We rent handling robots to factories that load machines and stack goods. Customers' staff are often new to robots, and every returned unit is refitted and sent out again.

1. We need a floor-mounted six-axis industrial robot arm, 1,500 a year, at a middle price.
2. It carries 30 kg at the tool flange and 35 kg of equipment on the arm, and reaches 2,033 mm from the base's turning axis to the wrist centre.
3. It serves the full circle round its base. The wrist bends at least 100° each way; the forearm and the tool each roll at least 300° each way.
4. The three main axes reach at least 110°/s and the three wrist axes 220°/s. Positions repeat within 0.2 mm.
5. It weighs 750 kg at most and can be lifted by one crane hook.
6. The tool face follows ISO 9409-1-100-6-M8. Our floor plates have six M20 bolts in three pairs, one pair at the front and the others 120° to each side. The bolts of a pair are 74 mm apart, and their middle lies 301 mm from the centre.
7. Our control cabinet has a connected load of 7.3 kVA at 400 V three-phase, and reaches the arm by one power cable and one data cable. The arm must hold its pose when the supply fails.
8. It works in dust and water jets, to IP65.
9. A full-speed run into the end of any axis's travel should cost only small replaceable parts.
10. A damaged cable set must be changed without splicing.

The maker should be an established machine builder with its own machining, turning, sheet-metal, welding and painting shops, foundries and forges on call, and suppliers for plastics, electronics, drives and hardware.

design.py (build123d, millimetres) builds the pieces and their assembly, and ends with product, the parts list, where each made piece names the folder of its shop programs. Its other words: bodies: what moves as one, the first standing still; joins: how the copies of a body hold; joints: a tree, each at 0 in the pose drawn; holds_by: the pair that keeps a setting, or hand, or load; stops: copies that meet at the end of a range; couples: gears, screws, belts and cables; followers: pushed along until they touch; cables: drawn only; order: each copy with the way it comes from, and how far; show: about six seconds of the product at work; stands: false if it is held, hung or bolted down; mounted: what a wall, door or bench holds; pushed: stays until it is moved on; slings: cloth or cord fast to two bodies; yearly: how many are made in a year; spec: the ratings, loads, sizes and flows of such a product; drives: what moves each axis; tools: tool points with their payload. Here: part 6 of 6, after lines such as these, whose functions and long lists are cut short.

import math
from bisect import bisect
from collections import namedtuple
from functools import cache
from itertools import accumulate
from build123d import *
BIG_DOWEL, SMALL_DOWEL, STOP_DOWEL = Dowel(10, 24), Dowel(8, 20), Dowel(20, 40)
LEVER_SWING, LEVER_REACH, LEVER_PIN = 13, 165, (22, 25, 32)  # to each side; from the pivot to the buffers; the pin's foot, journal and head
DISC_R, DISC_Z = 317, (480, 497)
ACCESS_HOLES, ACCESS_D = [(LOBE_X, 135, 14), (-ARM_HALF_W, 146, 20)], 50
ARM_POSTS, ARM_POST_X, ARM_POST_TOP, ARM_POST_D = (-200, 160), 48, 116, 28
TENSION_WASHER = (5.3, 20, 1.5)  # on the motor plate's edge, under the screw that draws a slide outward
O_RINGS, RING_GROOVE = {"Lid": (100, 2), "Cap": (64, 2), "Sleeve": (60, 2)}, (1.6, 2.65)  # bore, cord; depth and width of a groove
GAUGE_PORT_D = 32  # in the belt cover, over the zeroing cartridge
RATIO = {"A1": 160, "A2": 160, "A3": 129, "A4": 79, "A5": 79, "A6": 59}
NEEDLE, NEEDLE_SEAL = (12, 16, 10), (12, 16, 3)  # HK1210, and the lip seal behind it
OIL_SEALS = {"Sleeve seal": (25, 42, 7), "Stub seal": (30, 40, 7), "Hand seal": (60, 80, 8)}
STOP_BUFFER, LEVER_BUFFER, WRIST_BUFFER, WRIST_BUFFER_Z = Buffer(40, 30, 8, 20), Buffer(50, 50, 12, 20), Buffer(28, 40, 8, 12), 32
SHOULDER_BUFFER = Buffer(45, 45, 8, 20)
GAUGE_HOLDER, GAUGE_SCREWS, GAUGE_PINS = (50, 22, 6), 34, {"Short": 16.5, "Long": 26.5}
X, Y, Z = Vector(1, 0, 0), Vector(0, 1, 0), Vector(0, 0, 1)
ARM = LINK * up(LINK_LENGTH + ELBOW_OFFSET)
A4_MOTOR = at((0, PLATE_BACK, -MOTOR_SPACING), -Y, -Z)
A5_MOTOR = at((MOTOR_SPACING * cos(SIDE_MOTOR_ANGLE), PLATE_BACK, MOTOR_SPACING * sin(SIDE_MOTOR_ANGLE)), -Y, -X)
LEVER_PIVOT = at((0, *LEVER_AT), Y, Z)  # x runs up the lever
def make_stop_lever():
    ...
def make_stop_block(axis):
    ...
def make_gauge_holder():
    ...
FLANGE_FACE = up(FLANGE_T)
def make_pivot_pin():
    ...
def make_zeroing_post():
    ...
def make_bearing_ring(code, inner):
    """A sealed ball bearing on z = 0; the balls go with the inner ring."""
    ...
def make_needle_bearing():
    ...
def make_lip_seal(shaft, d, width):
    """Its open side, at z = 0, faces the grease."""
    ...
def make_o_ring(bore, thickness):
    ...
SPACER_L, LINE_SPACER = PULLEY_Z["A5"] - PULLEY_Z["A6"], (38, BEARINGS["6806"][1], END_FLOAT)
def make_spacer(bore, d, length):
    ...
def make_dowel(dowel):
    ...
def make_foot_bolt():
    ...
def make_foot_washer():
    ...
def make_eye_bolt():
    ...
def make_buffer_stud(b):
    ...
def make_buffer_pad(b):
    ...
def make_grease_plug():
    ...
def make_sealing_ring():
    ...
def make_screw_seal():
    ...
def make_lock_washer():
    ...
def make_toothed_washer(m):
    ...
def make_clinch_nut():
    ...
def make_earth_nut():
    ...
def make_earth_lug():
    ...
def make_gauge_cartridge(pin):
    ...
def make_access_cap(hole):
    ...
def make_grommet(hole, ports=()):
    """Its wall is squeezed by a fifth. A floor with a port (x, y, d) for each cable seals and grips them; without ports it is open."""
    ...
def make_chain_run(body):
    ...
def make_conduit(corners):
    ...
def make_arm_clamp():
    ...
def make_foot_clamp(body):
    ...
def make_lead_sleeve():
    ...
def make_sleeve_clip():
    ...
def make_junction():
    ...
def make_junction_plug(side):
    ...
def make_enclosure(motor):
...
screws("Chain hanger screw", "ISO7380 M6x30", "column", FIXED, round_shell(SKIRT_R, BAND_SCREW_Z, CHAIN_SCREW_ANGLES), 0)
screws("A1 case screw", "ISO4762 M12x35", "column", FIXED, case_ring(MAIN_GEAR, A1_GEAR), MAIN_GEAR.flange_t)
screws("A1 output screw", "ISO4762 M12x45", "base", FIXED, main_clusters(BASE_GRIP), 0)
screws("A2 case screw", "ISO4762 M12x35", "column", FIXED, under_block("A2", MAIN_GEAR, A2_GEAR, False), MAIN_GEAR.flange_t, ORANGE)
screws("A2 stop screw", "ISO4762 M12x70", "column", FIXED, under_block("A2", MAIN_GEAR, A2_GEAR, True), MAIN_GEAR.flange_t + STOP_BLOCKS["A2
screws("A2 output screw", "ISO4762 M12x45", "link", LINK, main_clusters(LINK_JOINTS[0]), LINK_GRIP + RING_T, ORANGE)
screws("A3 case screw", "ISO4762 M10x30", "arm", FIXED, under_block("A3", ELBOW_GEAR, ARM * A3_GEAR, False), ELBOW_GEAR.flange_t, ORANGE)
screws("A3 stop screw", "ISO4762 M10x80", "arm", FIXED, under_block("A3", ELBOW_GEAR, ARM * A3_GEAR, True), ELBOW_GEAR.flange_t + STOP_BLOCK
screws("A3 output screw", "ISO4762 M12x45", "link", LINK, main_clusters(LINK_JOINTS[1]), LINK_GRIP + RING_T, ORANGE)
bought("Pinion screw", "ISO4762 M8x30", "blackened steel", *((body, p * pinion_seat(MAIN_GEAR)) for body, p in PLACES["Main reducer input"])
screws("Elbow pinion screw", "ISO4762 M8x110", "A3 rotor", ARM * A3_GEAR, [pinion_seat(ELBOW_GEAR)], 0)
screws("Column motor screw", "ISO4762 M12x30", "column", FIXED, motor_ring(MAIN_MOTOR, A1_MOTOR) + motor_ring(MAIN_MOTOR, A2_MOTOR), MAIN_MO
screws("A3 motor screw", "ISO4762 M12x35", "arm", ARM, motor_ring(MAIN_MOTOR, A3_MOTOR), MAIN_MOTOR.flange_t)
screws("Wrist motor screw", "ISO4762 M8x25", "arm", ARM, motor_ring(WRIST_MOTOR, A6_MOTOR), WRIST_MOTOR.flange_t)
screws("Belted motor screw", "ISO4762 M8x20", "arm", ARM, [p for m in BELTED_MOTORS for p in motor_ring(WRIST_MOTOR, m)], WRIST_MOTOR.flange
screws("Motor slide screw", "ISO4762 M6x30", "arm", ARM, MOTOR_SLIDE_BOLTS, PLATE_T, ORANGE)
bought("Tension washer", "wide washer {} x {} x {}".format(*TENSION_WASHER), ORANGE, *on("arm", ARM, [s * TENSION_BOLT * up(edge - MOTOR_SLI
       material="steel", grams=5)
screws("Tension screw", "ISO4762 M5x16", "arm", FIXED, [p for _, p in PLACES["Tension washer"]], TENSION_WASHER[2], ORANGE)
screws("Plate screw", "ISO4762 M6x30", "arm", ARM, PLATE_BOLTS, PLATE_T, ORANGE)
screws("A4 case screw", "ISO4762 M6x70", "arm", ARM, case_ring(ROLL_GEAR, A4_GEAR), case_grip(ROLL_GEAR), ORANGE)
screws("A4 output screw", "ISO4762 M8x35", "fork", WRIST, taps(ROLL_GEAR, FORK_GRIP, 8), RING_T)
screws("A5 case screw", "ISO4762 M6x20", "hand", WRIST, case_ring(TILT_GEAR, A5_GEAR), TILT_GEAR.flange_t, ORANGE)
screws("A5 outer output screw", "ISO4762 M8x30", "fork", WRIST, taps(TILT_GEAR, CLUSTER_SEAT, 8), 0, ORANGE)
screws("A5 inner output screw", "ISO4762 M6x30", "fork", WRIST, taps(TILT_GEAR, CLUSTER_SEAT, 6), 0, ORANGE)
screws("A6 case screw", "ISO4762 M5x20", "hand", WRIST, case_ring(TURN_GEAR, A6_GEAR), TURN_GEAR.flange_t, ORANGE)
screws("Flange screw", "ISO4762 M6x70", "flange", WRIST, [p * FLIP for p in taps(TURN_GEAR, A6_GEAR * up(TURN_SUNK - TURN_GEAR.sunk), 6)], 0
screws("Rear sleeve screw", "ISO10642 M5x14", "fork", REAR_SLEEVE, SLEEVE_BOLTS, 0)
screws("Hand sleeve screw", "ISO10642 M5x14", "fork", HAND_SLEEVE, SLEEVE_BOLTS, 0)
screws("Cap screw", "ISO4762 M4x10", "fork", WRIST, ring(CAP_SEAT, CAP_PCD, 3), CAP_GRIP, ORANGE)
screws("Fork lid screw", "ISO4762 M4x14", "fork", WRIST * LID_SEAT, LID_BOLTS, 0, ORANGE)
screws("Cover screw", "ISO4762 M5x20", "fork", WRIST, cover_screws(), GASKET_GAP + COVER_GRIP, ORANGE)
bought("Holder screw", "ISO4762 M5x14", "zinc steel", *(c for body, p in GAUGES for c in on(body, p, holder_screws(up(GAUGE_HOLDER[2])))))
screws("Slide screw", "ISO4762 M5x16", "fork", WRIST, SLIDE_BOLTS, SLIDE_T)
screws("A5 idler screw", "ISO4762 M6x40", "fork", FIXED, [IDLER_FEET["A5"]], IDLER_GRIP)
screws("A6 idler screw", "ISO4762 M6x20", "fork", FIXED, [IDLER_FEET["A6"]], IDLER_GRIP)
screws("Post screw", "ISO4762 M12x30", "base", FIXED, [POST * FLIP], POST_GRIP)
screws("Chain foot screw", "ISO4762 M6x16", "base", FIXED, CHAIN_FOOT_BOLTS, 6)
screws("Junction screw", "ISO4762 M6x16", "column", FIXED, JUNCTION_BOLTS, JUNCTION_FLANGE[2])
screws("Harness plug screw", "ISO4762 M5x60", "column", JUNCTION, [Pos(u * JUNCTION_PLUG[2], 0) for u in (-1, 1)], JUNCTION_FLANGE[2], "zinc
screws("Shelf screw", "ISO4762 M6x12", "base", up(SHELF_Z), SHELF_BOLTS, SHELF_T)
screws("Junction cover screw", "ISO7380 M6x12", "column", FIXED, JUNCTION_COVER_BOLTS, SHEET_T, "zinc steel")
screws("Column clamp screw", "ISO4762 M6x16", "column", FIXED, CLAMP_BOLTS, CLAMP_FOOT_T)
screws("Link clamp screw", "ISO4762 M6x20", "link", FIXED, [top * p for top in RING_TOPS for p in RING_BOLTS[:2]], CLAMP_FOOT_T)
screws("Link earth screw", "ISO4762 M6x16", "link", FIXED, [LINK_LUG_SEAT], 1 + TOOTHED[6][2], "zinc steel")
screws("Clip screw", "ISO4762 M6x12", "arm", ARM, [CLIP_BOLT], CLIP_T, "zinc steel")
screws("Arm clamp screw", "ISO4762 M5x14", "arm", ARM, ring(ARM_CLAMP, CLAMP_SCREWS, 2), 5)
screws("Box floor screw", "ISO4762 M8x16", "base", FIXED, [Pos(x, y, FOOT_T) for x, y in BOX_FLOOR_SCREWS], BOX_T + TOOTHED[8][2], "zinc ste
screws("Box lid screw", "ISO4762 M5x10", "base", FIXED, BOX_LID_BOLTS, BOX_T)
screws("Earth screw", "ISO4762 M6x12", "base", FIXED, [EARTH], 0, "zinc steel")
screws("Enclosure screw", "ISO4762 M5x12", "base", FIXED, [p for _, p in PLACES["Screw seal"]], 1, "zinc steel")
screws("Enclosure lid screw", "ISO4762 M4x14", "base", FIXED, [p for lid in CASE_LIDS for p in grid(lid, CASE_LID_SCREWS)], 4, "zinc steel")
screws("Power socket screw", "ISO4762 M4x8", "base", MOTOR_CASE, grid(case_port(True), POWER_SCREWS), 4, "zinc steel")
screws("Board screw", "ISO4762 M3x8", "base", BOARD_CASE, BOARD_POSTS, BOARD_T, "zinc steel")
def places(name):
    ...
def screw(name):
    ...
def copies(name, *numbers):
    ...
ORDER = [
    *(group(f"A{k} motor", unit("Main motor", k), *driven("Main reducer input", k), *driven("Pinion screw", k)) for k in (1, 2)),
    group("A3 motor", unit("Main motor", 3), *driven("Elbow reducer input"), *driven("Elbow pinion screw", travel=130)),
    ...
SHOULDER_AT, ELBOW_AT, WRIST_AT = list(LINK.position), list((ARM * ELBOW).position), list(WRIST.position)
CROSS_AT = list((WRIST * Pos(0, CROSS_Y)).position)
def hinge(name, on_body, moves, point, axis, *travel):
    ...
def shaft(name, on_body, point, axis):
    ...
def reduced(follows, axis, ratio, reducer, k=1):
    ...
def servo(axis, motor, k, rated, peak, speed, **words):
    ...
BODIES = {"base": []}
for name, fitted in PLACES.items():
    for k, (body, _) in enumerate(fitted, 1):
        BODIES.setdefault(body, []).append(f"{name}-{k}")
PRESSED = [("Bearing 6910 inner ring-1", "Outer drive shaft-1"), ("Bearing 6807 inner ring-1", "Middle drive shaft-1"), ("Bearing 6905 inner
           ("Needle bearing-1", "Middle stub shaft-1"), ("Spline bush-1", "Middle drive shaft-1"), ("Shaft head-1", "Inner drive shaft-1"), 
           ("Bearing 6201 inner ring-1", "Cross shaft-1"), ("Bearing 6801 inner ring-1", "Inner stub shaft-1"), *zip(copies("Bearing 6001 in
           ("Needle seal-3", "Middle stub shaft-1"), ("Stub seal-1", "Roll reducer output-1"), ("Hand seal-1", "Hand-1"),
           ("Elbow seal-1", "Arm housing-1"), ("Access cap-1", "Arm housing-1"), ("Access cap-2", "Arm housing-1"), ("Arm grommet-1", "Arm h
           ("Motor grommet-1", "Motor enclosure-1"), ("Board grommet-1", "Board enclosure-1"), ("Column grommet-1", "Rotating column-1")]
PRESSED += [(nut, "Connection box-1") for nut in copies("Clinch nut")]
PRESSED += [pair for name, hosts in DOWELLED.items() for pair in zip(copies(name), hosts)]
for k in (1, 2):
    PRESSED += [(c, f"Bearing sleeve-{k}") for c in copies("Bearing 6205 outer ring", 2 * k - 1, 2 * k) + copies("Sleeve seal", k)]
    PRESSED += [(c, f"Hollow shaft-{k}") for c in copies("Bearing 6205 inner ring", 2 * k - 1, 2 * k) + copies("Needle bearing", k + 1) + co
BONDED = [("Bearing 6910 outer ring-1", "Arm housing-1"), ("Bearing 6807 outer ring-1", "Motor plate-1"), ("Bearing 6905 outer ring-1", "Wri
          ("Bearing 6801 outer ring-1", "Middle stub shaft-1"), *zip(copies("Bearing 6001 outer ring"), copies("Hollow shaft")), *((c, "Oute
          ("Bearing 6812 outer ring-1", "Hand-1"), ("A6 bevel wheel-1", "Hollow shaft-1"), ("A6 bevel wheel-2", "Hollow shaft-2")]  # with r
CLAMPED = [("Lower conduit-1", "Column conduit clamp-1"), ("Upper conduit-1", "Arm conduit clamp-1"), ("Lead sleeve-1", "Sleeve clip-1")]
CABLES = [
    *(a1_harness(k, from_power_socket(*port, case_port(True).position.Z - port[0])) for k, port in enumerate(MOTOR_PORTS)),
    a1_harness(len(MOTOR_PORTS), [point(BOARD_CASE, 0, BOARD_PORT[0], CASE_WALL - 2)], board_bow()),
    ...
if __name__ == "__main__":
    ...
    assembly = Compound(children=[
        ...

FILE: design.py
        places("Bearing 6807 outer ring")[0] * make_bearing_ring("6807", False),  # Bearing 6807 outer ring-1
        places("Bearing 6807 inner ring")[0] * make_bearing_ring("6807", True),  # Bearing 6807 inner ring-1
        *[place * make_bearing_ring("6806", False) for place in places("Bearing 6806 outer ring")],  # Bearing 6806 outer ring
        *[place * make_bearing_ring("6806", True) for place in places("Bearing 6806 inner ring")],  # Bearing 6806 inner ring
        places("Bearing 6905 outer ring")[0] * make_bearing_ring("6905", False),  # Bearing 6905 outer ring-1
        places("Bearing 6905 inner ring")[0] * make_bearing_ring("6905", True),  # Bearing 6905 inner ring-1
        *[place * make_bearing_ring("6205", False) for place in places("Bearing 6205 outer ring")],  # Bearing 6205 outer ring
        *[place * make_bearing_ring("6205", True) for place in places("Bearing 6205 inner ring")],  # Bearing 6205 inner ring
        places("Bearing 6201 outer ring")[0] * make_bearing_ring("6201", False),  # Bearing 6201 outer ring-1
        places("Bearing 6201 inner ring")[0] * make_bearing_ring("6201", True),  # Bearing 6201 inner ring-1
        places("Bearing 6812 outer ring")[0] * make_bearing_ring("6812", False),  # Bearing 6812 outer ring-1
        places("Bearing 6812 inner ring")[0] * make_bearing_ring("6812", True),  # Bearing 6812 inner ring-1
        places("Bearing 6801 outer ring")[0] * make_bearing_ring("6801", False),  # Bearing 6801 outer ring-1
        places("Bearing 6801 inner ring")[0] * make_bearing_ring("6801", True),  # Bearing 6801 inner ring-1
        *[place * make_bearing_ring("6001", False) for place in places("Bearing 6001 outer ring")],  # Bearing 6001 outer ring
        *[place * make_bearing_ring("6001", True) for place in places("Bearing 6001 inner ring")],  # Bearing 6001 inner ring
        *[place * make_needle_bearing() for place in places("Needle bearing")],  # Needle bearing
        *[place * make_lip_seal(*NEEDLE_SEAL) for place in places("Needle seal")],  # Needle seal
        places("Line spacer")[0] * make_spacer(*LINE_SPACER),  # Line spacer-1
        *[place * make_lip_seal(*OIL_SEALS["Sleeve seal"]) for place in places("Sleeve seal")],  # Sleeve seal
        places("Stub seal")[0] * make_lip_seal(*OIL_SEALS["Stub seal"]),  # Stub seal-1
        places("Hand seal")[0] * make_lip_seal(*OIL_SEALS["Hand seal"]),  # Hand seal-1
        places("Lid O-ring")[0] * make_o_ring(*O_RINGS["Lid"]),  # Lid O-ring-1
        places("Cap O-ring")[0] * make_o_ring(*O_RINGS["Cap"]),  # Cap O-ring-1
        *[place * make_o_ring(*O_RINGS["Sleeve"]) for place in places("Sleeve O-ring")],  # Sleeve O-ring
        places("A2 stop block")[0] * make_stop_block("A2"),  # A2 stop block-1
        places("A3 stop block")[0] * make_stop_block("A3"),  # A3 stop block-1
        places("Stop dowel")[0] * make_dowel(STOP_DOWEL),  # Stop dowel-1
        places("Stop lever")[0] * make_stop_lever(),  # Stop lever-1
        places("Pivot pin")[0] * make_pivot_pin(),  # Pivot pin-1
        *[place * make_gauge_holder() for place in places("Gauge holder")],  # Gauge holder
        places("Zeroing post")[0] * make_zeroing_post(),  # Zeroing post-1
        *[place * make_gauge_cartridge(GAUGE_PINS["Long"]) for place in places("Long cartridge")],  # Long cartridge
        *[place * make_gauge_cartridge(GAUGE_PINS["Short"]) for place in places("Short cartridge")],  # Short cartridge
        *[place * make_buffer_stud(STOP_BUFFER) for place in places("Stop buffer stud")],  # Stop buffer stud
        *[place * make_buffer_pad(STOP_BUFFER) for place in places("Stop buffer pad")],  # Stop buffer pad
        *[place * make_buffer_stud(SHOULDER_BUFFER) for place in places("Shoulder buffer stud")],  # Shoulder buffer stud
        *[place * make_buffer_pad(SHOULDER_BUFFER) for place in places("Shoulder buffer pad")],  # Shoulder buffer pad
        *[place * make_buffer_stud(LEVER_BUFFER) for place in places("Lever buffer stud")],  # Lever buffer stud
        *[place * make_buffer_pad(LEVER_BUFFER) for place in places("Lever buffer pad")],  # Lever buffer pad
        *[place * make_buffer_stud(WRIST_BUFFER) for place in places("Wrist buffer stud")],  # Wrist buffer stud
        *[place * make_buffer_pad(WRIST_BUFFER) for place in places("Wrist buffer pad")],  # Wrist buffer pad
        *[place * make_eye_bolt() for place in places("Eye bolt")],  # Eye bolt
        *[place * make_sealing_ring() for place in places("Sealing ring")],  # Sealing ring
        *[place * make_grease_plug() for place in places("Grease plug")],  # Grease plug
        *[place * make_access_cap(ACCESS_D) for place in places("Access cap")],  # Access cap
        places("Gauge cap")[0] * make_access_cap(GAUGE_PORT_D),  # Gauge cap-1
        places("Column conduit clamp")[0] * make_foot_clamp("column"),  # Column conduit clamp-1
        *[place * make_foot_clamp("link") for place in places("Link conduit clamp")],  # Link conduit clamp
        places("Arm conduit clamp")[0] * make_arm_clamp(),  # Arm conduit clamp-1
        places("Fixed chain run")[0] * make_chain_run("base"),  # Fixed chain run-1
        places("Moving chain run")[0] * make_chain_run("column"),  # Moving chain run-1
        places("Lead sleeve")[0] * make_lead_sleeve(),  # Lead sleeve-1
        places("Sleeve clip")[0] * make_sleeve_clip(),  # Sleeve clip-1
        places("Lower conduit")[0] * make_conduit(CONDUITS["Lower"]),  # Lower conduit-1
        places("Upper conduit")[0] * make_conduit(CONDUITS["Upper"]),  # Upper conduit-1
        places("Junction")[0] * make_junction(),  # Junction-1
        places("Arm harness plug")[0] * make_junction_plug("Arm"),  # Arm harness plug-1
        places("Column harness plug")[0] * make_junction_plug("Column"),  # Column harness plug-1
        places("Motor enclosure")[0] * make_enclosure(True),  # Motor enclosure-1
        places("Board enclosure")[0] * make_enclosure(False),  # Board enclosure-1

        places("Motor grommet")[0] * make_grommet(*GROMMETS["Motor grommet"][:2]),  # Motor grommet-1
        places("Board grommet")[0] * make_grommet(*GROMMETS["Board grommet"][:2]),  # Board grommet-1
        places("Column grommet")[0] * make_grommet(*GROMMETS["Column grommet"][:2]),  # Column grommet-1
        places("Arm grommet")[0] * make_grommet(*GROMMETS["Arm grommet"][:2]),  # Arm grommet-1
        *[place * make_enclosure_lid() for place in places("Enclosure lid")],  # Enclosure lid
        *[place * make_enclosure_gasket() for place in places("Enclosure gasket")],  # Enclosure gasket
        *[place * make_earth_lug() for place in places("Earth lug")],  # Earth lug
        places("Power socket")[0] * make_power_socket(),  # Power socket-1
        places("Data socket")[0] * make_data_socket(),  # Data socket-1
        *[place * make_clinch_nut() for place in places("Clinch nut")],  # Clinch nut
        places("Lock washer")[0] * make_lock_washer(),  # Lock washer-1
        *[place * make_toothed_washer(6) for place in places("Toothed washer M6")],  # Toothed washer M6
        *[place * make_toothed_washer(8) for place in places("Toothed washer M8")],  # Toothed washer M8
        places("Earth nut")[0] * make_earth_nut(),  # Earth nut-1
        *[place * make_screw_seal() for place in places("Screw seal")],  # Screw seal
        *[place * make_foot_washer() for place in places("Foot washer")],  # Foot washer
        *[place * make_foot_bolt() for place in places("Foot bolt")],  # Foot bolt
        *[place * screw("Drum screw") for place in places("Drum screw")],  # Drum screw
        *[place * screw("Band screw") for place in places("Band screw")],  # Band screw
        *[place * screw("Chain hanger screw") for place in places("Chain hanger screw")],  # Chain hanger screw
        *[place * screw("A1 case screw") for place in places("A1 case screw")],  # A1 case screw
        *[place * screw("A1 output screw") for place in places("A1 output screw")],  # A1 output screw
        *[place * screw("A2 case screw") for place in places("A2 case screw")],  # A2 case screw
        *[place * screw("A2 stop screw") for place in places("A2 stop screw")],  # A2 stop screw
        *[place * screw("A2 output screw") for place in places("A2 output screw")],  # A2 output screw
        *[place * screw("A3 case screw") for place in places("A3 case screw")],  # A3 case screw
        *[place * screw("A3 stop screw") for place in places("A3 stop screw")],  # A3 stop screw
        *[place * screw("A3 output screw") for place in places("A3 output screw")],  # A3 output screw
        *[place * screw("Pinion screw") for place in places("Pinion screw")],  # Pinion screw
        places("Elbow pinion screw")[0] * screw("Elbow pinion screw"),  # Elbow pinion screw-1
        *[place * screw("Column motor screw") for place in places("Column motor screw")],  # Column motor screw
        *[place * screw("A3 motor screw") for place in places("A3 motor screw")],  # A3 motor screw
        *[place * screw("Wrist motor screw") for place in places("Wrist motor screw")],  # Wrist motor screw
        *[place * screw("Belted motor screw") for place in places("Belted motor screw")],  # Belted motor screw
        *[place * screw("Motor slide screw") for place in places("Motor slide screw")],  # Motor slide screw
        *[place * make_spacer(*TENSION_WASHER) for place in places("Tension washer")],  # Tension washer
        *[place * screw("Tension screw") for place in places("Tension screw")],  # Tension screw
        *[place * screw("Plate screw") for place in places("Plate screw")],  # Plate screw
        *[place * screw("A4 case screw") for place in places("A4 case screw")],  # A4 case screw
        *[place * screw("A4 output screw") for place in places("A4 output screw")],  # A4 output screw
        *[place * screw("A5 case screw") for place in places("A5 case screw")],  # A5 case screw
        *[place * screw("A5 outer output screw") for place in places("A5 outer output screw")],  # A5 outer output screw
        *[place * screw("A5 inner output screw") for place in places("A5 inner output screw")],  # A5 inner output screw
        *[place * screw("A6 case screw") for place in places("A6 case screw")],  # A6 case screw
        *[place * screw("Flange screw") for place in places("Flange screw")],  # Flange screw
        *[place * screw("Rear sleeve screw") for place in places("Rear sleeve screw")],  # Rear sleeve screw
        *[place * screw("Hand sleeve screw") for place in places("Hand sleeve screw")],  # Hand sleeve screw
        *[place * screw("Cap screw") for place in places("Cap screw")],  # Cap screw
        *[place * screw("Fork lid screw") for place in places("Fork lid screw")],  # Fork lid screw
        *[place * screw("Cover screw") for place in places("Cover screw")],  # Cover screw
        *[place * screw("Holder screw") for place in places("Holder screw")],  # Holder screw
        *[place * screw("Slide screw") for place in places("Slide screw")],  # Slide screw
        places("A5 idler screw")[0] * screw("A5 idler screw"),  # A5 idler screw-1
        places("A6 idler screw")[0] * screw("A6 idler screw"),  # A6 idler screw-1
        places("Post screw")[0] * screw("Post screw"),  # Post screw-1
        *[place * screw("Chain foot screw") for place in places("Chain foot screw")],  # Chain foot screw
        *[place * screw("Junction screw") for place in places("Junction screw")],  # Junction screw
        *[place * screw("Harness plug screw") for place in places("Harness plug screw")],  # Harness plug screw
        *[place * screw("Shelf screw") for place in places("Shelf screw")],  # Shelf screw
        *[place * screw("Junction cover screw") for place in places("Junction cover screw")],  # Junction cover screw
        *[place * screw("Column clamp screw") for place in places("Column clamp screw")],  # Column clamp screw
        *[place * screw("Link clamp screw") for place in places("Link clamp screw")],  # Link clamp screw
        places("Link earth screw")[0] * screw("Link earth screw"),  # Link earth screw-1
        places("Clip screw")[0] * screw("Clip screw"),  # Clip screw-1
        *[place * screw("Arm clamp screw") for place in places("Arm clamp screw")],  # Arm clamp screw
        *[place * screw("Box floor screw") for place in places("Box floor screw")],  # Box floor screw
        *[place * screw("Box lid screw") for place in places("Box lid screw")],  # Box lid screw
        places("Earth screw")[0] * screw("Earth screw"),  # Earth screw-1
        *[place * screw("Enclosure screw") for place in places("Enclosure screw")],  # Enclosure screw
        *[place * screw("Enclosure lid screw") for place in places("Enclosure lid screw")],  # Enclosure lid screw
        *[place * screw("Power socket screw") for place in places("Power socket screw")],  # Power socket screw
        *[place * screw("Board screw") for place in places("Board screw")],  # Board screw
    ])

product = {
    "name": "Six-axis industrial robot, 30 kg",
    "yearly": 1500,
    "pieces": PIECES,
    "bodies": BODIES,
    "joins": [[a, b, kind] for kind, pairs in (("press", PRESSED), ("glue", BONDED), ("clamp", CLAMPED)) for a, b in pairs],
    "slings": [["Lower conduit-1", "column", "link"], ["Upper conduit-1", "arm", "link"]],  # each is clamped at both ends, and flexes between them
    # The ranges are the controller's. Buffers wait 1 to 6 degrees beyond those of A1, A2 and A5, and 3 and 11 beyond that of A3.
    "joints": [hinge("A1", "base", "column", (0, 0, DISC_Z[0]), -Z, -185, 185), hinge("A2", "column", "link", SHOULDER_AT, X, -45, 125), hinge("A3", "link", "arm", ELBOW_AT, X, -210, 68),
               hinge("A4", "arm", "fork", WRIST_AT, Y, -350, 350), hinge("A5", "fork", "hand", WRIST_AT, X, -112, 112), hinge("A6", "hand", "flange", WRIST_AT, Y, -350, 350),
               shaft("A1 rotor", "column", (0, 0, DISC_Z[0]), -Z), shaft("A2 rotor", "column", SHOULDER_AT, X), shaft("A3 rotor", "arm", ELBOW_AT, X),
               shaft("A4 shaft", "arm", ARM.position, Y), shaft("A4 rotor", "arm", (ARM * A4_MOTOR).position, Y),
               shaft("A5 input", "hand", WRIST_AT, X), shaft("A5 cross", "fork", CROSS_AT, X), shaft("A5 shaft", "fork", CROSS_AT, Y), shaft("A5 rotor", "arm", (ARM * A5_MOTOR).position, Y),
               shaft("A6 input", "hand", WRIST_AT, Y), shaft("A6 hand shaft", "hand", WRIST_AT, X), shaft("A6 cross", "fork", CROSS_AT, X), shaft("A6 shaft", "fork", CROSS_AT, Y),
               *(shaft(f"{axis} idler", "fork", place.position, X) for axis, place in IDLER_FEET.items()),
               {**hinge("A1 stop", "base", "stop lever", LEVER_PIVOT.position, Y, -2 * LEVER_SWING, 0), "holds_by": "load"}],
    "stops": [{"joint": "A1 stop", "at": angle, "between": ["Stop lever-1", pad]} for angle, pad in zip((0, -2 * LEVER_SWING), copies("Lever buffer pad"))],
    "followers": [{"joint": "A1 stop", "between": ["Stop lever-1", "Rotating column-1"], "pushed": True}],
    # Turning A4 also turns the motors of A5 and A6, and tilting A5 that of A6; the controller adds these shares, the couples leave them out
    "couples": [reduced("A1 rotor", "A1", -RATIO["A1"], "Main", 1), reduced("A2 rotor", "A2", RATIO["A2"], "Main", 2), reduced("A3 rotor", "A3", -RATIO["A3"], "Elbow"),
                reduced("A4 shaft", "A4", -RATIO["A4"], "Roll"), reduced("A5 input", "A5", RATIO["A5"], "Tilt"), reduced("A6 input", "A6", -RATIO["A6"], "Turn"),
                {"follows": "A4 rotor", "drive": "A4 shaft", "between": ["Motor pulley-1", "Outer shaft pulley-1"], "belt": "Rear belt-1"},
                {"follows": "A5 cross", "drive": "A5 input", "between": ["A5 cross pulley-1", "A5 wrist pulley-1"], "belt": "A5 wrist belt-1"},
                {"follows": "A5 idler", "drive": "A5 input", "between": ["Idler pulley-1", "A5 wrist pulley-1"], "belt": "A5 wrist belt-1"},
                {"follows": "A5 shaft", "drive": "A5 cross", "ratio": -1, "between": ["A5 bevel pinion-1", "A5 bevel wheel-1"]},
                {"follows": "A5 rotor", "drive": "A5 shaft", "between": ["Motor pulley-2", "Middle shaft pulley-1"], "belt": "Rear belt-2"},
                {"follows": "A6 hand shaft", "drive": "A6 input", "ratio": -1, "between": ["A6 bevel wheel-2", "A6 bevel pinion-2"]},
                {"follows": "A6 cross", "drive": "A6 hand shaft", "between": ["A6 cross pulley-1", "A6 wrist pulley-1"], "belt": "A6 wrist belt-1"},
                {"follows": "A6 idler", "drive": "A6 hand shaft", "between": ["Idler pulley-2", "A6 wrist pulley-1"], "belt": "A6 wrist belt-1"},
                {"follows": "A6 shaft", "drive": "A6 cross", "ratio": 1, "between": ["A6 bevel pinion-1", "A6 bevel wheel-1"]}],

    "drives": [servo("A1", "Main", 1, 2950, 7400, 140), servo("A2", "Main", 2, 2950, 7400, 126), servo("A3", "Main", 3, 1900, 4700, 140),
               servo("A4", "Wrist", 1, 250, 650, 260), servo("A5", "Wrist", 2, 230, 600, 245, **{"with": "A4"}),
               servo("A6", "Wrist", 3, 160, 400, 322, **{"with": "A4"})],
    "tools": [{"on": "Tool flange-1", "at": list((FLANGE * FLANGE_FACE).position), "payload_kg": 30}],
    "cables": CABLES,
    "order": ORDER,
    "show": [{"move": {"A1": -50, "A2": 50, "A3": 5, "A5": 35}, "seconds": 1.3},
             {"move": {"A2": 10, "A3": -15, "A5": 70, "A6": 90}, "seconds": 0.9},
             {"move": {"A1": 70, "A2": 40, "A3": -30, "A4": 90, "A5": -60, "A6": -120}, "seconds": 1.6},
             {"move": {"A2": 55, "A3": -20, "A4": 0, "A5": 55, "A6": 0}, "seconds": 1},
             {"move": {"A1": 0, "A2": 0, "A3": 0, "A5": 0}, "seconds": 1.2}],
    "stands": False,
    "mounted": ["Base frame-1", *copies("Foot bolt")],
    "spec": {"grams": 666000, "volts": 400, "ip": 65, "mates": [["Tool flange-1", "PCD 100"]],
             "loads": [{"on": "Tool flange-1", "newtons": 295, "way": [0, 0, -1], "at": list((FLANGE * FLANGE_FACE).position)},
                       {"on": "Arm housing-1", "newtons": 345, "way": [0, 0, -1], "at": list((ARM * Pos(ARM_POST_X, ARM_POSTS[0], ARM_POST_TOP)).position)}],  # payload, and 35 kg on the arm
             "watts": 7300},  # the cabinet's connected load of 7.3 kVA
}
